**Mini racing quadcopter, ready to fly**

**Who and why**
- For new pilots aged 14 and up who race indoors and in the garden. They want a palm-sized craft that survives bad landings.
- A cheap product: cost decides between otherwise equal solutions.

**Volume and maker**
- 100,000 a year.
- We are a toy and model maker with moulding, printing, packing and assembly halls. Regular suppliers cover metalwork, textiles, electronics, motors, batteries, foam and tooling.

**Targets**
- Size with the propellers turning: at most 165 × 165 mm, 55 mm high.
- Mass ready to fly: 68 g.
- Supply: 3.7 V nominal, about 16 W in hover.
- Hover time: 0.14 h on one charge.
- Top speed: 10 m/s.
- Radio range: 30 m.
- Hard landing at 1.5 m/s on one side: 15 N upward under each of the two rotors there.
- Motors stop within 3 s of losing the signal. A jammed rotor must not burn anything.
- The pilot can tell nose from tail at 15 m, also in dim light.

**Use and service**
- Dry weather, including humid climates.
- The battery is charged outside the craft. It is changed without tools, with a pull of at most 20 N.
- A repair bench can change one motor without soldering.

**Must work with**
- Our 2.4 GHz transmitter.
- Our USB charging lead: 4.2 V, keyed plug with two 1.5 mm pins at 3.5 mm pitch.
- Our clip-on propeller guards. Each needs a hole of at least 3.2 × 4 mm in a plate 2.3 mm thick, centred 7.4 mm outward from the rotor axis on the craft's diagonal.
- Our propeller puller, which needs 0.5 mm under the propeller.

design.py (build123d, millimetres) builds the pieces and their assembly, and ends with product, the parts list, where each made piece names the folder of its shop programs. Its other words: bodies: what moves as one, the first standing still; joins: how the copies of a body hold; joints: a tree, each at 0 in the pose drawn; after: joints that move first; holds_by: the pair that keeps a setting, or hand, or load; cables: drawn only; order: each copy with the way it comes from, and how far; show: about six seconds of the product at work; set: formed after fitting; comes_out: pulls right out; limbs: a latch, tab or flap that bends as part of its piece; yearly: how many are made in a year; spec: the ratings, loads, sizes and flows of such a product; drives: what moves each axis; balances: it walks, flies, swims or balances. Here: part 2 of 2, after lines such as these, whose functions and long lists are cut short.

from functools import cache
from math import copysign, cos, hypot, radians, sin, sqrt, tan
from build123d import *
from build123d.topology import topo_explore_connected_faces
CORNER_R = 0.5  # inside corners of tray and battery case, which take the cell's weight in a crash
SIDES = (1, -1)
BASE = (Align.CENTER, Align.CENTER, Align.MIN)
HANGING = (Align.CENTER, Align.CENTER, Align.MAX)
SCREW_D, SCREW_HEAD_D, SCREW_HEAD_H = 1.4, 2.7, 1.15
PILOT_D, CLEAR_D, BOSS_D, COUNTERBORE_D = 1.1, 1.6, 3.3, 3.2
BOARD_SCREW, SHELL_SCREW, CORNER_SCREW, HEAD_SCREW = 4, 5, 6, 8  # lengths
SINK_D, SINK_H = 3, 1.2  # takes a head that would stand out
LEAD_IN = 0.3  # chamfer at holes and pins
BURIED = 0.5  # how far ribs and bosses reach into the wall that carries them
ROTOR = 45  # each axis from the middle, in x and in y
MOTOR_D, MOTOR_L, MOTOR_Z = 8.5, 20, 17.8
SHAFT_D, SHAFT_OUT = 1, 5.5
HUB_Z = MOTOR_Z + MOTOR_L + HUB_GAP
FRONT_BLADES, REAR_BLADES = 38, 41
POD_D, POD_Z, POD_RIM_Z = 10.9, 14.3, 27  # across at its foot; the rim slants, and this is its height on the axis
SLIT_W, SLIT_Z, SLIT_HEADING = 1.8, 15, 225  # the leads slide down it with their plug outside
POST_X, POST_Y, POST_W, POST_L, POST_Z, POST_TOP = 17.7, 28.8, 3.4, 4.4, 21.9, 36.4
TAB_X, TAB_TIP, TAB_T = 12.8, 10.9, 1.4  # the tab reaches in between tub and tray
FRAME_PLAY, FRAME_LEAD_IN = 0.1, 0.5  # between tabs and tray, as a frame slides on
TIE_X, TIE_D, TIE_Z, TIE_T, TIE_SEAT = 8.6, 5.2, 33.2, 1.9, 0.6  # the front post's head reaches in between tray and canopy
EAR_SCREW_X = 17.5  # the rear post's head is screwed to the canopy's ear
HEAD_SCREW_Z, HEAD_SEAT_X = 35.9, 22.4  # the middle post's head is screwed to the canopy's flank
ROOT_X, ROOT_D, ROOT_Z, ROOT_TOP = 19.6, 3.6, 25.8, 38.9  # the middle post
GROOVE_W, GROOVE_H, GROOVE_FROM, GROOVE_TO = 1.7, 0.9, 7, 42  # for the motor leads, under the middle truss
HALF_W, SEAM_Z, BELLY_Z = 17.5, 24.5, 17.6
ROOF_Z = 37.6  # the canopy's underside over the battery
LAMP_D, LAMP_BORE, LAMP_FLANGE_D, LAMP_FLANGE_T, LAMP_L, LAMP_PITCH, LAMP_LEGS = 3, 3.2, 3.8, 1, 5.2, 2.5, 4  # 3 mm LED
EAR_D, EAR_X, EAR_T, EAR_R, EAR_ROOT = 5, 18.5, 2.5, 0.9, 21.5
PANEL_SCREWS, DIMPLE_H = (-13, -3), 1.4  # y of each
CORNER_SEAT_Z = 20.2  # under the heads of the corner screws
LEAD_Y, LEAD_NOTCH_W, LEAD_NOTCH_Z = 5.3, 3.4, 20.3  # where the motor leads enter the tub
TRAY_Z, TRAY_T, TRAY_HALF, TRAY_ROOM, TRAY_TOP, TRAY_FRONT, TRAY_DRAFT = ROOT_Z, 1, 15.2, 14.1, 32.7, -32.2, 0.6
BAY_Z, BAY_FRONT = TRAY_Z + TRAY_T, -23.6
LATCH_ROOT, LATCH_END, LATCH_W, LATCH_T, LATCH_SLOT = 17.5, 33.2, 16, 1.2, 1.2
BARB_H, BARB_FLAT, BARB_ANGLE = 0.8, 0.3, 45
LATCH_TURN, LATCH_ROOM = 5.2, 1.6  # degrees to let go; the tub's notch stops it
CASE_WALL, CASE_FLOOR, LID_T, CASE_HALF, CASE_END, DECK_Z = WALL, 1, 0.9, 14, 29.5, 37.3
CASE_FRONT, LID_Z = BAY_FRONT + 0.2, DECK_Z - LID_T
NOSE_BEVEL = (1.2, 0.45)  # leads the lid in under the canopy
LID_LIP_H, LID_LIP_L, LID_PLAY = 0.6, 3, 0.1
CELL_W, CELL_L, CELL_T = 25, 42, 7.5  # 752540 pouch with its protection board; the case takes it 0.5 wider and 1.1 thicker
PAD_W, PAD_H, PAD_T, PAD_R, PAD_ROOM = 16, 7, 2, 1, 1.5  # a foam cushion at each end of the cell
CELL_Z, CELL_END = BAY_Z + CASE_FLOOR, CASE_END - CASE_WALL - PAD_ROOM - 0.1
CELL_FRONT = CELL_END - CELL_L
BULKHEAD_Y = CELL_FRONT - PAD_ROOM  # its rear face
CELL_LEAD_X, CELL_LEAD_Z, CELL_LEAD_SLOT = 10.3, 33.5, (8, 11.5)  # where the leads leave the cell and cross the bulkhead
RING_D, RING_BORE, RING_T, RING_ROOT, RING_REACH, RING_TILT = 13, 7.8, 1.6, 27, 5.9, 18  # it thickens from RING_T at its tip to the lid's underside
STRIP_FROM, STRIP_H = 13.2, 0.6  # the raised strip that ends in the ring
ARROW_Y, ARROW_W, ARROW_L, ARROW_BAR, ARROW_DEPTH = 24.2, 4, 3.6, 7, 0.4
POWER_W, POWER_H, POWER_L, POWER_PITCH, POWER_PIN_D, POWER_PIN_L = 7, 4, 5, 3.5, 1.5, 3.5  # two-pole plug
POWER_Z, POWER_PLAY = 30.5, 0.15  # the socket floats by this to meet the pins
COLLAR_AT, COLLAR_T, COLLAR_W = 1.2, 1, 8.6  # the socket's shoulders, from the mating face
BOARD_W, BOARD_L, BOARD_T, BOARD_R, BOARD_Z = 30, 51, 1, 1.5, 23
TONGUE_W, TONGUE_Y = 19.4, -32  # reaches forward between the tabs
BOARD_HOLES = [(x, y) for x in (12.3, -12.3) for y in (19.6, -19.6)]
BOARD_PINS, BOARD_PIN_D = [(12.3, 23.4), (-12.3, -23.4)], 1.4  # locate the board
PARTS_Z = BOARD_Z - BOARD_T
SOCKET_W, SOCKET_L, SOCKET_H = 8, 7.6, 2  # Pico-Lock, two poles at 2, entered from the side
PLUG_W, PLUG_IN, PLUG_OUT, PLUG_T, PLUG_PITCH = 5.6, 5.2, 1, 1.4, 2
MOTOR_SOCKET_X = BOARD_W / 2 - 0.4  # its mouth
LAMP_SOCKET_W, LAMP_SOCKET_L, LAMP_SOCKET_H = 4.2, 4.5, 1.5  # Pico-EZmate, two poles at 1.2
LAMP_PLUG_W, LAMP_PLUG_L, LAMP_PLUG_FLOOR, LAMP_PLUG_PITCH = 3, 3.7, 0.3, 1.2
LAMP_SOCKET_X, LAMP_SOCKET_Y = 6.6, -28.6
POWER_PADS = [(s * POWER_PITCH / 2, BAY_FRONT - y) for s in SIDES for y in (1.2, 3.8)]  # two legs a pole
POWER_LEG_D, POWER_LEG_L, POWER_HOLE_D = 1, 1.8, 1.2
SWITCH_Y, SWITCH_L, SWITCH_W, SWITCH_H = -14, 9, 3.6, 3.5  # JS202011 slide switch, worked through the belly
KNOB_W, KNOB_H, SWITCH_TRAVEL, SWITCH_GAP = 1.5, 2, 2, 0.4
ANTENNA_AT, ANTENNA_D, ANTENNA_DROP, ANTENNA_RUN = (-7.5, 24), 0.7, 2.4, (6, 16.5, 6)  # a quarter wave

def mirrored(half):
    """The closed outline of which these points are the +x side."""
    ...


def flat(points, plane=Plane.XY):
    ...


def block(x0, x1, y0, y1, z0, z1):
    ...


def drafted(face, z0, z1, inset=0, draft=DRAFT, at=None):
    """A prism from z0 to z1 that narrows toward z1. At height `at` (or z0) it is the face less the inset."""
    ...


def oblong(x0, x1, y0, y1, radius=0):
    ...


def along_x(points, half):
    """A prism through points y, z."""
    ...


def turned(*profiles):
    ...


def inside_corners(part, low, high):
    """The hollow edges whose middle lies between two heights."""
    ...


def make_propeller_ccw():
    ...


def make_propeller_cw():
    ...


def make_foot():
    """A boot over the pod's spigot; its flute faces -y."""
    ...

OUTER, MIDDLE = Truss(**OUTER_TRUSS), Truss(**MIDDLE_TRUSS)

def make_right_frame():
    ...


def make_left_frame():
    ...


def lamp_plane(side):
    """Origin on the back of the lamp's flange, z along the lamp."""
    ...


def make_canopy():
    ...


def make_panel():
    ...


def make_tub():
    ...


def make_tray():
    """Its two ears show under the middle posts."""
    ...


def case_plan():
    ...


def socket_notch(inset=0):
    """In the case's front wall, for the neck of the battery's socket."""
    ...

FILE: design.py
@cache
def make_battery_case():
    """As welded, with its energy director melted down."""
    plan, notch, seat_z = case_plan(), socket_notch(), POWER_Z - POWER_H / 2 - POWER_PLAY
    socket_end, inner, top = CASE_FRONT + POWER_L, CASE_HALF - CASE_WALL / 2 - 0.1, CELL_Z + CELL_T + 0.3
    bulkhead = drafted(oblong(-inner, inner, BULKHEAD_Y - CASE_WALL, BULKHEAD_Y), CELL_Z - BURIED, top, draft=TRAY_DRAFT, at=CELL_LEAD_Z)
    slots = [drafted(oblong(*sorted(s * x for x in CELL_LEAD_SLOT), socket_end - 1, CELL_FRONT), LID_Z, CELL_LEAD_Z - 2) for s in SIDES]
    with BuildPart() as case:
        add(drafted(plan, LID_Z, BAY_Z))
        chamfer(case.edges().group_by(Axis.Z)[0], 0.4)
        add(drafted(plan, LID_Z, BAY_Z) & block(-LATCH_W / 2, LATCH_W / 2, CASE_END - 1, CASE_END + 1, BAY_Z, CELL_Z))  # a square heel for the barb
        add(drafted(plan, LID_Z + 1, CELL_Z, CASE_WALL, at=LID_Z), mode=Mode.SUBTRACT)
        add(bulkhead)  # takes the cell's front cushion
        fillet(inside_corners(case, CELL_Z, top - 1), CORNER_R)
        add([notch, *slots], mode=Mode.SUBTRACT)
        add(drafted(oblong(-POWER_W / 2, POWER_W / 2, socket_end - 2, socket_end - 1), CELL_Z - BURIED, seat_z, at=seat_z))
        for side in SIDES:  # ribs behind the socket
            add(drafted(oblong(*sorted((side * (POWER_W / 2 - CASE_WALL - 0.1), side * (POWER_W / 2 - 0.1))), socket_end + 0.1, BULKHEAD_Y - CASE_WALL / 2), CELL_Z - BURIED, POWER_Z + POWER_H / 2, at=POWER_Z))
    return case.part


def ring_top(y):
    return DECK_Z + STRIP_H + (y - RING_ROOT) * tan(radians(RING_TILT))


def ring_underside():
    """y and z, from the lid's rear edge to past the ring's tip."""
    tip = RING_ROOT + (RING_REACH + RING_D / 2) * cos(radians(RING_TILT))
    return [(CASE_END, LID_Z), (2 * tip - CASE_END, 2 * (ring_top(tip) - RING_T) - LID_Z)]


@cache
def make_battery_lid():
    plan, tilt, (root, (far, under)) = case_plan(), radians(RING_TILT), ring_underside()
    centre, inner, (long, deep) = RING_ROOT + RING_REACH * cos(tilt), CASE_WALL + LID_PLAY, NOSE_BEVEL
    side_view = [(STRIP_FROM, LID_Z), root, (far, under), (far, ring_top(far)), (RING_ROOT, DECK_Z + STRIP_H), (STRIP_FROM, DECK_Z + STRIP_H)]
    nose = along_x([(CASE_FRONT - long, DECK_Z - 2 * deep), (CASE_FRONT + long, DECK_Z), (CASE_FRONT - long, DECK_Z)], CASE_HALF + 1)
    tongue = drafted(oblong(-POWER_W, POWER_W, CASE_FRONT + 0.05, CASE_FRONT + CASE_WALL + 0.15), LID_Z, POWER_Z + POWER_H / 2 + POWER_PLAY, draft=TRAY_DRAFT) & socket_notch(2 * POWER_PLAY)
    with BuildPart() as ring:
        with BuildSketch(Plane.YZ):
            Polygon(*side_view, align=None)
        extrude(amount=RING_D, both=True)
        with BuildSketch(Plane.XY.offset(LID_Z)):
            with Locations((0, centre)):
                Ellipse(RING_D / 2, RING_D / 2 * cos(tilt))
                Rectangle(RING_D, centre - STRIP_FROM, align=(Align.CENTER, Align.MAX))
            with BuildSketch(mode=Mode.SUBTRACT):
                with Locations((0, centre)):
                    Circle(RING_BORE / 2)
                with Locations((0, CASE_END)):
                    Rectangle(RING_D, RING_D, align=(Align.CENTER, Align.MAX), mode=Mode.SUBTRACT)
        extrude(amount=10, mode=Mode.INTERSECT)
    with BuildPart() as lid:
        add(drafted(plan, LID_Z, DECK_Z))
        chamfer(lid.edges().group_by(Axis.Z)[-1], 0.3)
        add(nose, mode=Mode.SUBTRACT)
        add(ring.part)
        with BuildSketch(Plane.XY.offset(DECK_Z + STRIP_H)):  # the arrow points the way in
            Polygon(*mirrored([(0, ARROW_Y - ARROW_L - 1), (ARROW_W / 2, ARROW_Y - 0.5), (ARROW_BAR / 2, ARROW_Y - 0.5), (ARROW_BAR / 2, ARROW_Y + 0.7)]), align=None)
        extrude(amount=-ARROW_DEPTH, mode=Mode.SUBTRACT)
        add(tongue)  # closes the notch over the socket
        with BuildSketch(Plane.XY.offset(LID_Z)):  # lips locate the lid, ahead of the cell and behind it
            with GridLocations(2 * (CASE_HALF - inner) - CASE_WALL, 0, 2, 1):
                with Locations((0, CASE_FRONT + 2)):
                    Rectangle(CASE_WALL, LID_LIP_L, align=(Align.CENTER, Align.MIN))
            with GridLocations(POWER_W + 3 * LID_LIP_L, 0, 2, 1):
                with Locations((0, CASE_FRONT + inner)):
                    Rectangle(LID_LIP_L, CASE_WALL, align=(Align.CENTER, Align.MIN))
            with Locations((0, CASE_END - inner)):
                RectangleRounded(2 * (CASE_HALF - inner - 0.6), CASE_WALL, 0.4, align=(Align.CENTER, Align.MAX))
        extrude(amount=-LID_LIP_H)
    return lid.part


@cache
def make_cell_pad():
    with BuildPart() as pad:
        with BuildSketch():
            RectangleRounded(PAD_W, PAD_H, PAD_R)
        extrude(amount=PAD_T)
    return pad.part


def board_outline():
    x, y, tongue = BOARD_W / 2, BOARD_L / 2, TONGUE_W / 2
    face = flat(mirrored([(tongue, TONGUE_Y), (tongue, -y), (x, -y), (x, y)]))
    return face.fillet_2d(BOARD_R, face.vertices())


@cache
def make_board():
    outline = board_outline()
    with BuildPart() as board:
        with BuildSketch():
            add(outline)
            with Locations(*[(-x, y) for x, y in BOARD_HOLES + BOARD_PINS]):
                Circle(CLEAR_D / 2, mode=Mode.SUBTRACT)
            with Locations(*POWER_PADS):
                Circle(POWER_HOLE_D / 2, mode=Mode.SUBTRACT)
        extrude(amount=BOARD_T)
    return board.part


# Bought parts


@cache
def make_motor_stator():
    """Can, brush cap, and the sleeve that carries the tubular magnet and two sintered bushes."""
    r, top, bush = MOTOR_D / 2, MOTOR_L, SHAFT_D / 2 + 0.02
    inside = [(bush, top - 2), (0.8, top - 2), (0.8, 7), (bush, 7), (bush, 5), (3.1, 5), (3.1, top - 2.5), (1.4, top - 2.5), (1.4, top - 1), (3.8, top - 1), (3.8, 2.8), (1.2, 2.8), (1.2, 1.2), (0, 1.2)]
    return turned([(0, 0), (r - 0.3, 0), (r, 0.3), (r, top - 0.4), (r - 0.4, top), (1.7, top), (1.5, top - 0.3), (bush, top - 0.3), *inside])


@cache
def make_motor_rotor():
    """Shaft, commutator and cup winding."""
    r, top = SHAFT_D / 2, MOTOR_L + SHAFT_OUT
    cup = [(r, 1.6), (0.9, 1.6), (0.9, 3.2), (3.65, 3.2), (3.65, MOTOR_L - 2.5), (3.25, MOTOR_L - 2.5), (3.25, 4.6), (r, 4.6)]
    return turned([(0, 1.2), (r, 1.2), *cup, (r, top - 0.15), (r - 0.15, top), (0, top)])


@cache
def make_screw(length):
    r, head = SCREW_D / 2, SCREW_HEAD_D / 2
    screw = turned([(0, -length), (0.15, -length), (r, 1.1 - length), (r, 0), (head, 0), (head, 0.65), (head - 0.4, SCREW_HEAD_H), (0, SCREW_HEAD_H)])
    with BuildPart() as part:
        add(screw)
        with BuildSketch(Plane.XY.offset(SCREW_HEAD_H)):
            Rectangle(1.5, 0.35)
            Rectangle(0.35, 1.5)
        extrude(amount=-0.6, mode=Mode.SUBTRACT)
    return part.part


@cache
def make_lamp():
    with BuildPart() as lamp:
        Cylinder(LAMP_FLANGE_D / 2, LAMP_FLANGE_T, align=BASE)
        Cylinder(LAMP_D / 2, LAMP_L - LAMP_D / 2, align=BASE)
        with Locations((0, 0, LAMP_L - LAMP_D / 2)):
            Sphere(LAMP_D / 2)
        with GridLocations(LAMP_PITCH, 0, 2, 1):
            Box(0.5, 0.5, LAMP_LEGS, align=HANGING)
    return lamp.part


@cache
def make_cell():
    with BuildPart() as cell:
        Box(CELL_W, CELL_L, CELL_T, align=BASE)
        fillet(cell.edges().filter_by(Axis.Y), 1.5)
    return cell.part


@cache
def make_power_plug():
    """Stands on the board's upper side. Origin on the mating face; pins and key point to +y."""
    foot = BOARD_Z - POWER_Z
    with BuildPart() as plug:
        with Locations((0, 0, foot)):
            Box(POWER_W, POWER_L, POWER_H / 2 - foot, align=(Align.CENTER, Align.MAX, Align.MIN))
        chamfer(plug.edges().group_by(Axis.Z)[-1], FRAME_LEAD_IN)
        with BuildSketch(Plane.XZ):
            with GridLocations(POWER_PITCH, 0, 2, 1):
                Circle(POWER_PIN_D / 2)
            with Locations((0, 1)):
                Rectangle(0.8, 0.8)
        extrude(amount=-POWER_PIN_L)
        chamfer(plug.edges().group_by(Axis.Y)[-1], LEAD_IN)
        with Locations(*[(x, y - BAY_FRONT, foot) for x, y in POWER_PADS]):
            Cylinder(POWER_LEG_D / 2, POWER_LEG_L, align=HANGING)
    return plug.part


@cache
def make_power_socket():
    """Origin on the mating face. Its shoulders stand behind the case's wall."""
    with BuildPart() as socket:
        Box(POWER_W, POWER_L, POWER_H, align=(Align.CENTER, Align.MIN, Align.CENTER))
        with Locations((0, COLLAR_AT, 0)):
            Box(COLLAR_W, COLLAR_T, POWER_H, align=(Align.CENTER, Align.MIN, Align.CENTER))
        with BuildSketch(Plane.XZ):
            with GridLocations(POWER_PITCH, 0, 2, 1):
                Circle(POWER_PIN_D / 2)
            with Locations((0, 1)):
                Rectangle(1, 1)
        extrude(amount=-POWER_PIN_L - 0.3, mode=Mode.SUBTRACT)
    return socket.part


def plug_section():
    """Keyed by its cut corners."""
    x, z0, z1 = PLUG_W / 2, (SOCKET_H - PLUG_T) / 2, (SOCKET_H + PLUG_T) / 2
    return mirrored([(x, z0), (x, z1 - 0.5), (x - 0.5, z1)])


@cache
def make_lead_socket():
    """Origin under its mouth, which faces +y."""
    with BuildPart() as socket:
        Box(SOCKET_W, SOCKET_L, SOCKET_H, align=(Align.CENTER, Align.MAX, Align.MIN))
        with BuildSketch(Plane.XZ):
            Polygon(*plug_section(), align=None)
        extrude(amount=PLUG_IN, mode=Mode.SUBTRACT)
    return socket.part


@cache
def make_lead_plug():
    with BuildPart() as plug:
        with BuildSketch(Plane.XZ.offset(-PLUG_OUT)):
            Polygon(*plug_section(), align=None)
            offset(amount=0.02, kind=Kind.INTERSECTION)  # its lock
        extrude(amount=PLUG_IN + PLUG_OUT)
        chamfer(plug.edges().group_by(Axis.Y)[0], 0.2)
    return plug.part


def lamp_plug_outline():
    """Keyed by one cut corner; the leads leave toward +y."""
    x, y, back = LAMP_PLUG_W / 2, LAMP_SOCKET_L / 2, LAMP_SOCKET_L / 2 - LAMP_PLUG_L
    return [(-x, back), (x - 0.6, back), (x, back + 0.6), (x, y - 0.6), (x - 0.4, y - 0.6), (x - 0.4, y), (0.4 - x, y), (0.4 - x, y - 0.6), (-x, y - 0.6)]


@cache
def make_lamp_socket():
    with BuildPart() as socket:
        Box(LAMP_SOCKET_W, LAMP_SOCKET_L, LAMP_SOCKET_H, align=BASE)
        with BuildSketch(Plane.XY.offset(LAMP_PLUG_FLOOR)):
            Polygon(*lamp_plug_outline(), align=None)
        extrude(amount=LAMP_SOCKET_H, mode=Mode.SUBTRACT)
    return socket.part


@cache
def make_lamp_plug():
    with BuildPart() as plug:
        with BuildSketch(Plane.XY.offset(LAMP_PLUG_FLOOR)):
            Polygon(*lamp_plug_outline(), align=None)
            offset(amount=0.02, kind=Kind.INTERSECTION)  # friction lock
        extrude(amount=LAMP_SOCKET_H - LAMP_PLUG_FLOOR + 0.1)
    return plug.part


@cache
def make_switch():
    with BuildPart() as switch:
        Box(SWITCH_L, SWITCH_W, SWITCH_H, align=BASE)
        with Locations((0, 0, SWITCH_H)):
            Box(KNOB_W + SWITCH_TRAVEL, KNOB_W + 0.1, 1, align=HANGING, mode=Mode.SUBTRACT)
        with Locations((0, 0, SWITCH_H - 1)):
            Box(KNOB_W + SWITCH_TRAVEL + 3, KNOB_W + 1.1, 1.1, align=HANGING, mode=Mode.SUBTRACT)
    return switch.part


@cache
def make_switch_slider():
    """Origin as the switch's; it stands at on."""
    with BuildPart() as slider:
        with Locations((SWITCH_TRAVEL / 2, 0, SWITCH_H - 2.05)):
            Box(KNOB_W + 2.8, KNOB_W + 1, 1, align=BASE)
            Box(KNOB_W, KNOB_W, KNOB_H + 2.05, align=BASE)
    return slider.part


@cache
def make_antenna():
    """Origin on its pad. It lies in a hook behind the board."""
    back, across, fore = ANTENNA_RUN
    with BuildPart() as antenna:
        with BuildLine() as path:
            FilletPolyline((0, 0, 0), (0, 0, -ANTENNA_DROP), (0, back, -ANTENNA_DROP), (across, back, -ANTENNA_DROP), (across, back - fore, -ANTENNA_DROP), radius=2.1)
        with BuildSketch():
            Circle(ANTENNA_D / 2)
        sweep(path=path.line)
    return antenna.part


# Places

CORNERS = {"front left": (-1, -1), "front right": (1, -1), "rear right": (1, 1), "rear left": (-1, 1)}
FLIP = Rot(0, 180, 0)
rotor_at = lambda corner, z: Pos(CORNERS[corner][0] * ROTOR, CORNERS[corner][1] * ROTOR, z)
from_below = lambda x, y, z: Pos(x, y, z) * FLIP
MOTOR_SOCKETS = [from_below(i * MOTOR_SOCKET_X, j * LEAD_Y, PARTS_Z) * Rot(0, 0, 90 * i) for i, j in CORNERS.values()]
LAMP_SOCKETS = [from_below(s * LAMP_SOCKET_X, LAMP_SOCKET_Y, PARTS_Z) * Rot(0, 0, 180) for s in SIDES]
CCW, CW = ("front left", "rear right"), ("front right", "rear left")

if __name__ == "__main__":
    assembly = Compound(children=[
        Location() * make_canopy(),  # Canopy-1
        Location() * make_panel(),  # Panel-1
        Location() * make_tray(),  # Tray-1
        Location() * make_tub(),  # Tub-1
        Location() * make_right_frame(),  # Right frame-1
        Location() * make_left_frame(),  # Left frame-1
        *[rotor_at(c, 0) * Rot(0, 0, 90 - 90 * j) * make_foot() for c, (i, j) in CORNERS.items()],  # Foot
        *[rotor_at(c, MOTOR_Z) * make_motor_stator() for c in CCW],  # CCW motor
        *[rotor_at(c, MOTOR_Z) * make_motor_rotor() for c in CCW],  # CCW motor rotor
        *[rotor_at(c, MOTOR_Z) * make_motor_stator() for c in CW],  # CW motor
        *[rotor_at(c, MOTOR_Z) * make_motor_rotor() for c in CW],  # CW motor rotor
        rotor_at("front left", HUB_Z) * Rot(0, 0, -FRONT_BLADES) * make_propeller_ccw(),  # Red CCW propeller-1
        rotor_at("front right", HUB_Z) * Rot(0, 0, FRONT_BLADES) * make_propeller_cw(),  # Red CW propeller-1
        rotor_at("rear right", HUB_Z) * Rot(0, 0, -REAR_BLADES) * make_propeller_ccw(),  # Black CCW propeller-1
        rotor_at("rear left", HUB_Z) * Rot(0, 0, REAR_BLADES) * make_propeller_cw(),  # Black CW propeller-1
        *[lamp_plane(s).location * make_lamp() for s in SIDES],  # Lamp
        from_below(0, 0, BOARD_Z) * make_board(),  # Flight board-1
        *[place * make_lead_socket() for place in MOTOR_SOCKETS],  # Lead socket
        *[place * make_lead_plug() for place in MOTOR_SOCKETS],  # Lead plug
        *[place * make_lamp_socket() for place in LAMP_SOCKETS],  # Lamp socket
        *[place * make_lamp_plug() for place in LAMP_SOCKETS],  # Lamp plug
        from_below(0, SWITCH_Y, PARTS_Z) * make_switch(),  # Switch-1
        from_below(0, SWITCH_Y, PARTS_Z) * make_switch_slider(),  # Switch slider-1
        Pos(*ANTENNA_AT, PARTS_Z) * make_antenna(),  # Antenna-1
        Pos(0, BAY_FRONT, POWER_Z) * make_power_plug(),  # Power plug-1
        Location() * make_battery_case(),  # Battery case-1
        Location() * make_battery_lid(),  # Battery lid-1
        Pos(0, CELL_END - CELL_L / 2, CELL_Z) * make_cell(),  # Cell-1
        *[Pos(0, y, CELL_Z + CELL_T / 2 + 0.1) * Rot(turn, 0, 0) * make_cell_pad() for y, turn in ((CELL_FRONT, 90), (CELL_END, -90))],  # Cell pad
        Pos(0, CASE_FRONT, POWER_Z) * make_power_socket(),  # Power socket-1
        *[from_below(0, y, ROOF_Z + DIMPLE_H) * make_screw(BOARD_SCREW) for y in PANEL_SCREWS],  # Panel screw
        *[from_below(s * TIE_X, -POST_Y, TIE_Z - TRAY_T) * make_screw(CORNER_SCREW) for s in SIDES],  # Tray screw
        *[Pos(s * EAR_SCREW_X, POST_Y, POST_TOP + EAR_T - SINK_H) * make_screw(SHELL_SCREW) for s in SIDES],  # Ear screw
        *[Pos(s * HEAD_SEAT_X, 0, HEAD_SCREW_Z) * Rot(0, 90 * s, 0) * make_screw(HEAD_SCREW) for s in SIDES],  # Flank screw
        *[from_below(x, y, PARTS_Z) * make_screw(BOARD_SCREW) for x, y in BOARD_HOLES],  # Board screw
        *[from_below(s * ROOT_X, 0, SEAM_Z) * make_screw(SHELL_SCREW) for s in SIDES],  # Frame screw
        *[from_below(i * TAB_X, j * POST_Y, CORNER_SEAT_Z) * make_screw(CORNER_SCREW) for i, j in CORNERS.values()],  # Corner screw
    ])


# Wiring
MOTOR_LEAD_D, LAMP_LEAD_D, CELL_LEAD_D = 0.8, 0.6, 1.3  # 26, 30 and 22 AWG, in PTFE


def cable(d, colour, points, body="craft"):
    return {"d": d, "finish": f"{colour} plastic", "through": [[body, [round(v, 2) for v in at], [round(v, 2) for v in Vector(way).normalized()]] for at, way in points]}


def motor_lead(corner, lane, colour):
    """From the brush cap through the pod's slit, under the middle truss and through the tub's notch to its plug."""
    (i, j), off, bend = CORNERS[corner], lane * (MOTOR_LEAD_D + 0.02) / 2, 3 * MOTOR_LEAD_D
    out = Vector(cos(radians(SLIT_HEADING)), sin(radians(SLIT_HEADING)))
    from_pod = lambda r, z: Vector(ROTOR - out.Y * off, ROTOR + out.X * off, z) + out * r
    rise = Vector(0, 0, MIDDLE.bottom(10) - MIDDLE.bottom(11)) - MIDDLE.along
    in_groove = lambda s, lift=GROOVE_H / 2: MIDDLE.at(s, MIDDLE.bottom(s) + lift, off)
    points = [
        (from_pod(-bend / 2, MOTOR_Z), (0, 0, -1)),
        (from_pod(bend / 2, MOTOR_Z - bend), out),
        (from_pod(POD_D / 2 - 0.5, MOTOR_Z - bend + 0.2), out + Vector(0, 0, 0.1)),
        ((ROTOR - 4.7 + off, ROTOR - 7.5, MOTOR_Z - 1.2), (0.15, -1, 0.4)),
        (in_groove(38, -0.5), rise + Vector(0.1, 0, 0.25)),
        (in_groove(33), rise), (in_groove(23), rise), (in_groove(13), rise),
        (in_groove(8.5, -0.6), -MIDDLE.along + Vector(-0.25, 0, -0.3)),
        ((ROOT_X + 2, LEAD_Y - lane * 0.6, SEAM_Z - 2.2), (-1, -0.1, -0.4)),
        ((MOTOR_SOCKET_X + PLUG_OUT, LEAD_Y - lane * PLUG_PITCH / 2, PARTS_Z - SOCKET_H / 2), (-1, 0, 0)),
    ]
    there = lambda v: (i * Vector(v).X, j * Vector(v).Y, Vector(v).Z)
    return cable(MOTOR_LEAD_D, colour, [(there(at), there(way)) for at, way in points])


def lamp_lead(side, lane, colour):
    """From a leg of the lamp, down past the front of tray and board to its plug."""
    leg, bend = lamp_plane(side).from_local_coords((lane * LAMP_PITCH / 2, 0, 1 - LAMP_LEGS)), 3 * LAMP_LEAD_D + 0.1
    x, z = side * LAMP_SOCKET_X + lane * LAMP_PLUG_PITCH / 2, PARTS_Z - (LAMP_PLUG_FLOOR + LAMP_SOCKET_H) / 2
    return cable(LAMP_LEAD_D, colour, [
        (leg, (0, 0, -1)),
        (((leg.X + x) / 2, TONGUE_Y - 1.5, (leg.Z + z + bend) / 2), (-side, -0.1, -1)),
        ((x, TONGUE_Y - 1.8, z + bend), (0, 0, -1)),
        ((x, TONGUE_Y - 1.8 + bend, z), (0, 1, 0)),
        ((x, LAMP_SOCKET_Y - LAMP_SOCKET_L / 2, z), (0, 1, 0)),
    ])


def cell_lead(side, colour):
    """The pack comes with it: from a corner of the cell, in a bow through the bulkhead to the side of the socket."""
    y = CASE_FRONT + POWER_L - 1.4
    bend = CELL_FRONT - y
    return cable(CELL_LEAD_D, colour, [
        ((side * CELL_LEAD_X, CELL_FRONT, CELL_LEAD_Z), (0, -1, -0.25)),
        ((side * (CELL_LEAD_X - bend), y, POWER_Z + 0.8), (-side, 0, -0.3)),
        ((side * POWER_W / 2, y, POWER_Z + 0.4), (-side, 0, -0.05)),
    ], "battery")


UP, DOWN = [0, 0, 1], [0, 0, -1]
copies = lambda name, count: [f"{name}-{k + 1}" for k in range(count)]
put = lambda what, way, travel: {"put": what, "from": list(way), "travel": travel}
ROTORS = {  # stator, rotor, propeller, frame, foot
    "front left": ("CCW motor-1", "CCW motor rotor-1", "Red CCW propeller-1", "Left frame-1", "Foot-1"),
    "front right": ("CW motor-1", "CW motor rotor-1", "Red CW propeller-1", "Right frame-1", "Foot-2"),
    "rear right": ("CCW motor-2", "CCW motor rotor-2", "Black CCW propeller-1", "Right frame-1", "Foot-3"),
    "rear left": ("CW motor-2", "CW motor rotor-2", "Black CW propeller-1", "Left frame-1", "Foot-4"),
}
SOCKETS, PLUGS = copies("Lead socket", 4) + copies("Lamp socket", 2), copies("Lead plug", 4) + copies("Lamp plug", 2)


def frame_group(frame):
    on_it = [parts for parts in ROTORS.values() if parts[3] == frame]
    return {"group": frame[:-2], "steps": [{"put": [frame]}, *[put(list(parts[:2]), UP, 25) for parts in on_it], put([parts[4] for parts in on_it], DOWN, 12)]}


spin = lambda turns: {f"{c} rotor": 360 * turns * (1 if c in CCW else -1) for c in CORNERS}
RED, BLACK = "#c4122f plastic", "#26262a plastic"
moulded = lambda folder, material, finish: {"folder": folder, "material": material, "finish": finish}
motor = lambda way: f"coreless motor 8520, 3.7 V 7 W, {way}"
PACK = "lithium polymer pack 752540, 3.7 V 600 mAh 25C (50C in bursts), with protection circuit (20 A cut-off), thermistor, and a keyed 15 A socket on its leads"
SWITCH = "slide switch C&K JS202011JCQN with detent, 6 V 0.3 A"
product = {
    "name": "Goblin racing quadcopter",
    "yearly": 100000,
    "pieces": {
        "Canopy": moulded("canopy", "ABS", RED),
        "Panel": moulded("panel", "ABS", "#18181b plastic"),
        "Tray": moulded("tray", "ABS", RED),
        "Tub": moulded("tub", "ABS", BLACK),
        "Right frame": moulded("right_frame", "PA6", BLACK),
        "Left frame": moulded("left_frame", "PA6", BLACK),
        "Foot": moulded("foot", "TPE", "#303033 plastic"),
        "Red CCW propeller": moulded("propeller_ccw", "PP", "#f2200f plastic"),
        "Red CW propeller": moulded("propeller_cw", "PP", "#f2200f plastic"),
        "Black CCW propeller": moulded("propeller_ccw", "PP", BLACK),
        "Black CW propeller": moulded("propeller_cw", "PP", BLACK),
        "Battery case": {**moulded("battery_case", "ABS", BLACK), "set": True},
        "Battery lid": moulded("battery_lid", "ABS", BLACK),
        "Cell pad": {"folder": "cell_pad", "material": "foam", "finish": "dark grey foam"},
        "Flight board": {"folder": "flight_board", "material": "FR4", "finish": "green plastic"},
        "CCW motor": {"bought": motor("anticlockwise"), "material": "steel", "finish": "nickel", "grams": 4.2},
        "CCW motor rotor": {"bought": motor("anticlockwise"), "material": "copper", "finish": "steel", "grams": 0.8},
        "CW motor": {"bought": motor("clockwise"), "material": "steel", "finish": "nickel", "grams": 4.2},
        "CW motor rotor": {"bought": motor("clockwise"), "material": "copper", "finish": "steel", "grams": 0.8},
        "Lamp": {"bought": "LED 3", "finish": "clear"},
        "Cell": {"bought": PACK, "finish": "aluminium", "grams": 16},
        "Power socket": {"bought": PACK, "material": "PA6", "finish": "white plastic", "grams": 0.3},
        "Power plug": {"bought": "right-angle battery header, 2 poles at 3.5 mm, 1.5 mm pins, keyed, 15 A, 30 A in bursts", "material": "PA6", "finish": "white plastic", "grams": 0.6},
        "Lead socket": {"bought": "board socket Molex Pico-Lock 205338-0002, 2 poles, 6.5 A", "material": "PA6", "finish": "#e8e0c8 plastic", "grams": 0.12},
        "Lead plug": {"bought": "crimp plug Molex Pico-Lock 205341-0202, 2 poles, keyed, 6.5 A", "material": "PA6", "finish": "black plastic", "grams": 0.07},
        "Lamp socket": {"bought": "board socket Molex Pico-EZmate 78171-0002, 2 poles, 2.5 A", "material": "PA6", "finish": "#e8e0c8 plastic", "grams": 0.04},
        "Lamp plug": {"bought": "crimp plug Molex Pico-EZmate 78172-0002, 2 poles, keyed, 2.5 A", "material": "PA6", "finish": "black plastic", "grams": 0.03},
        "Switch": {"bought": SWITCH, "material": "PA6", "finish": "steel", "grams": 0.25},
        "Switch slider": {"bought": SWITCH, "material": "PA6", "finish": "black plastic", "grams": 0.03},
        "Antenna": {"bought": "antenna wire 2.4 GHz, 0.7 x 31, insulated", "material": "copper", "finish": "white plastic", "grams": 0.05},
        "Panel screw": {"bought": f"TAPPING {SCREW_D}x{BOARD_SCREW}"},
        "Board screw": {"bought": f"TAPPING {SCREW_D}x{BOARD_SCREW}"},
        "Tray screw": {"bought": f"TAPPING {SCREW_D}x{CORNER_SCREW}"},
        "Ear screw": {"bought": f"TAPPING {SCREW_D}x{SHELL_SCREW}", "finish": "blackened steel"},
        "Flank screw": {"bought": f"TAPPING {SCREW_D}x{HEAD_SCREW}", "finish": "blackened steel"},
        "Frame screw": {"bought": f"TAPPING {SCREW_D}x{SHELL_SCREW}"},
        "Corner screw": {"bought": f"TAPPING {SCREW_D}x{CORNER_SCREW}"},
    },
    "bodies": {
        "craft": ["Canopy-1"],
        **{f"{c} rotor": list(parts[1:3]) for c, parts in ROTORS.items()},
        "battery": ["Battery case-1", "Battery lid-1", "Cell-1", *copies("Cell pad", 2), "Power socket-1"],
        "switch": ["Switch slider-1"],
    },
    "joins": [
        *[join for stator, rotor, propeller, frame, foot in ROTORS.values() for join in ([stator, frame, "press"], [rotor, propeller, "press"], [foot, frame, "press"])],
        *[[lamp, "Canopy-1", "glue"] for lamp in copies("Lamp", 2)],
        *[[part, "Flight board-1", "solder"] for part in (*SOCKETS, "Power plug-1", "Switch-1", "Antenna-1")],
        *[[plug, socket, "press"] for plug, socket in zip(PLUGS, SOCKETS)],  # the connector's own friction lock
        ["Battery lid-1", "Battery case-1", "weld"],  # ultrasonic; the horn bears on the rim, and the lid stays 1.1 clear of the pouch
        *[[pad, "Cell-1", "glue"] for pad in copies("Cell pad", 2)],  # self-adhesive
        ["Cell-1", "Battery case-1", "glue"],  # double-sided tape on the floor
    ],
    "joints": [
        *[{"name": f"{c} rotor", "type": "hinge", "on": "craft", "moves": f"{c} rotor", "at": [i * ROTOR, j * ROTOR, HUB_Z], "axis": UP} for c, (i, j) in CORNERS.items()],
        {"name": "battery", "type": "slide", "on": "craft", "moves": "battery", "at": [0, 0, POWER_Z], "axis": [0, 1, 0], "range": [0, 60], "comes_out": True, "after": {"latch": -LATCH_TURN}, "holds_by": ["Tray-1", "Battery case-1"]},
        {"name": "switch", "type": "slide", "on": "craft", "moves": "switch", "at": [0, SWITCH_Y, PARTS_Z - SWITCH_H], "axis": [1, 0, 0], "range": [0, SWITCH_TRAVEL], "holds_by": ["Switch-1", "Switch slider-1"]},
    ],
    "limbs": [{"name": "latch", "of": "Tray-1", "box": [[-LATCH_W / 2 - 0.2, LATCH_ROOT + 0.5, BAY_Z - LATCH_T - 0.1], [LATCH_W / 2 + 0.2, LATCH_END + 1, BAY_Z + BARB_H + 0.3]], "at": [0, LATCH_ROOT + 0.5, BAY_Z - LATCH_T / 2], "axis": [1, 0, 0], "range": [-LATCH_TURN, 0]}],
    # The motor (0.61 ohm, 0.69 mN m an ampere, 0.25 A free) gives 1.2 mN m at 36,000 rpm on 2 A, and 4 mN m at stall on 6.1 A.
    # Its propeller takes 0.9 mN m at 19,500 rpm in hover. At full throttle it takes 1.35 mN m at 24,000 rpm (6.8 W) on a cell at 3.7 V,
    # when the four lift 115 g, and 1.6 mN m at 26,500 rpm for the first seconds of a fresh cell, when they lift 140 g.
    "drives": [{"joint": f"{c} rotor", "by": list(parts[:2]), "rated": 0.0012, "peak": 0.004, "speed": 216000, "brake": False} for c, parts in ROTORS.items()],
    "balances": True,

    # Rails
    #   VBAT, 3.7 V (3.3 to 4.2), 4.4 A in hover, 9 to 10.5 A at full throttle, held to 14 A by U2: cell (15 A), cell leads,
    #     power socket and plug J1 (15 A), shunt R17 (0.4 W of 1). All four rotors stalled on a fresh cell would draw 18 A, under its 20 A cut-off.
    #   VSW, 60 mA: VBAT through the switch SW1 (0.3 A), for regulator, lamps and the divider that measures the cell.
    #   +3V0, 40 mA of 250: regulator U1 on the board, for controller U2, inertial sensor U3, radio U4 and amplifier U5.
    # Loads and inputs
    #   Four motors, 1.5 A each in hover, 2.2 to 2.6 at full throttle, 6.1 at stall: low-side MOSFETs Q1 to Q4 (20 A and more),
    #     Schottky diodes D1 to D4 (3 A mean; 0.5 A and 0.2 W in hover), J2 to J5 (6.5 A), 26 AWG motor leads.
    #     Pin 1 of all four sockets is the plus, and takes the red or the white lead.
    #   The 2 milliohm shunt, tapped at its pads by U5 (0.1 V an ampere) and read by U2 every millisecond: it shortens the pulses
    #     at 14 A, and stops the motors when they draw 2 A more than their pulses account for during 0.1 s, as with a jammed rotor.
    #   Two lamps, 10 mA each: Q5 and a resistor each, J6 and J7, lamp leads.
    #   Gyro and accelerometer U3 on I2C; radio U4 on SPI, with the wire antenna.
    #   Stop: with the switch off, pull-downs hold the MOSFETs off; U2 cuts them on lost signal, a crash or low charge.
    #     The cell's protection circuit is the fuse against a short. Pulling the battery cuts all.
    "cables": [
        *[motor_lead(c, lane, colour) for c in CORNERS for lane, colour in zip(SIDES, ("blue", "red") if c in CCW else ("white", "black"))],
        *[lamp_lead(side, lane, colour) for side in SIDES for lane, colour in zip(SIDES, ("red", "black"))],
        *[cell_lead(side, colour) for side, colour in zip(SIDES, ("red", "black"))],
    ],
    "order": [
        {"put": ["Tray-1"]},
        frame_group("Right frame-1"),
        put(["@Right frame"], [1, 0, 0], 15),
        frame_group("Left frame-1"),
        put(["@Left frame"], [-1, 0, 0], 15),
        put(copies("Frame screw", 2), DOWN, 15),
        {"group": "canopy", "steps": [{"put": ["Canopy-1"]}, put(["Panel-1"], UP, 10), put(copies("Panel screw", 2), DOWN, 20), {"put": copies("Lamp", 2), "path": [[0, 5, 0], [0, 0, -20]]}]},
        put(["@canopy"], UP, 20),
        put(copies("Tray screw", 2), DOWN, 15),
        put(copies("Ear screw", 2), UP, 10),
        *[put([screw], [side, 0, 0], 12) for screw, side in zip(copies("Flank screw", 2), SIDES)],
        {"group": "board", "steps": [{"put": ["Flight board-1"]}, put(SOCKETS, DOWN, 5), put(["Switch-1", "Switch slider-1"], DOWN, 5), put(["Power plug-1"], UP, 5), put(["Antenna-1"], DOWN, 5)]},
        put(["@board"], DOWN, 15),
        put(copies("Board screw", 4), DOWN, 10),
        *[put([plug], [i, 0, 0], 7) for plug, (i, j) in zip(PLUGS, CORNERS.values())],
        put(copies("Lamp plug", 2), DOWN, 8),
        put(["Tub-1"], DOWN, 30),
        put(copies("Corner screw", 4), DOWN, 12),
        put([parts[2] for parts in ROTORS.values()], UP, 10),
        {"group": "pack", "steps": [{"put": ["Cell-1", "Power socket-1"]}, put(["Cell pad-1"], UP, 10), put(["Cell pad-2"], [0, 1, 0], 5)]},
        {"group": "battery", "steps": [{"put": ["Battery case-1"]}, put(["@pack"], UP, 12), put(["Battery lid-1"], UP, 8)]},
        put(["@battery"], [0, 1, 0], 60),
    ],
    "show": [
        {"light": True, "seconds": 0.5},
        {"move": spin(1), "seconds": 1.5},
        {"move": spin(9), "seconds": 4, "steady": True},
    ],
    "spec": {
        "size": [135, 132, 47], "grams": 68, "volts": 3.7, "watts": 16, "run_hours": 0.14,
        "loads": [{"on": "Right frame-1", "newtons": 15, "way": UP, "at": [ROTOR, j * ROTOR, POD_Z]} for j in SIDES],  # a hard landing, at 1.5 m/s
    },
}
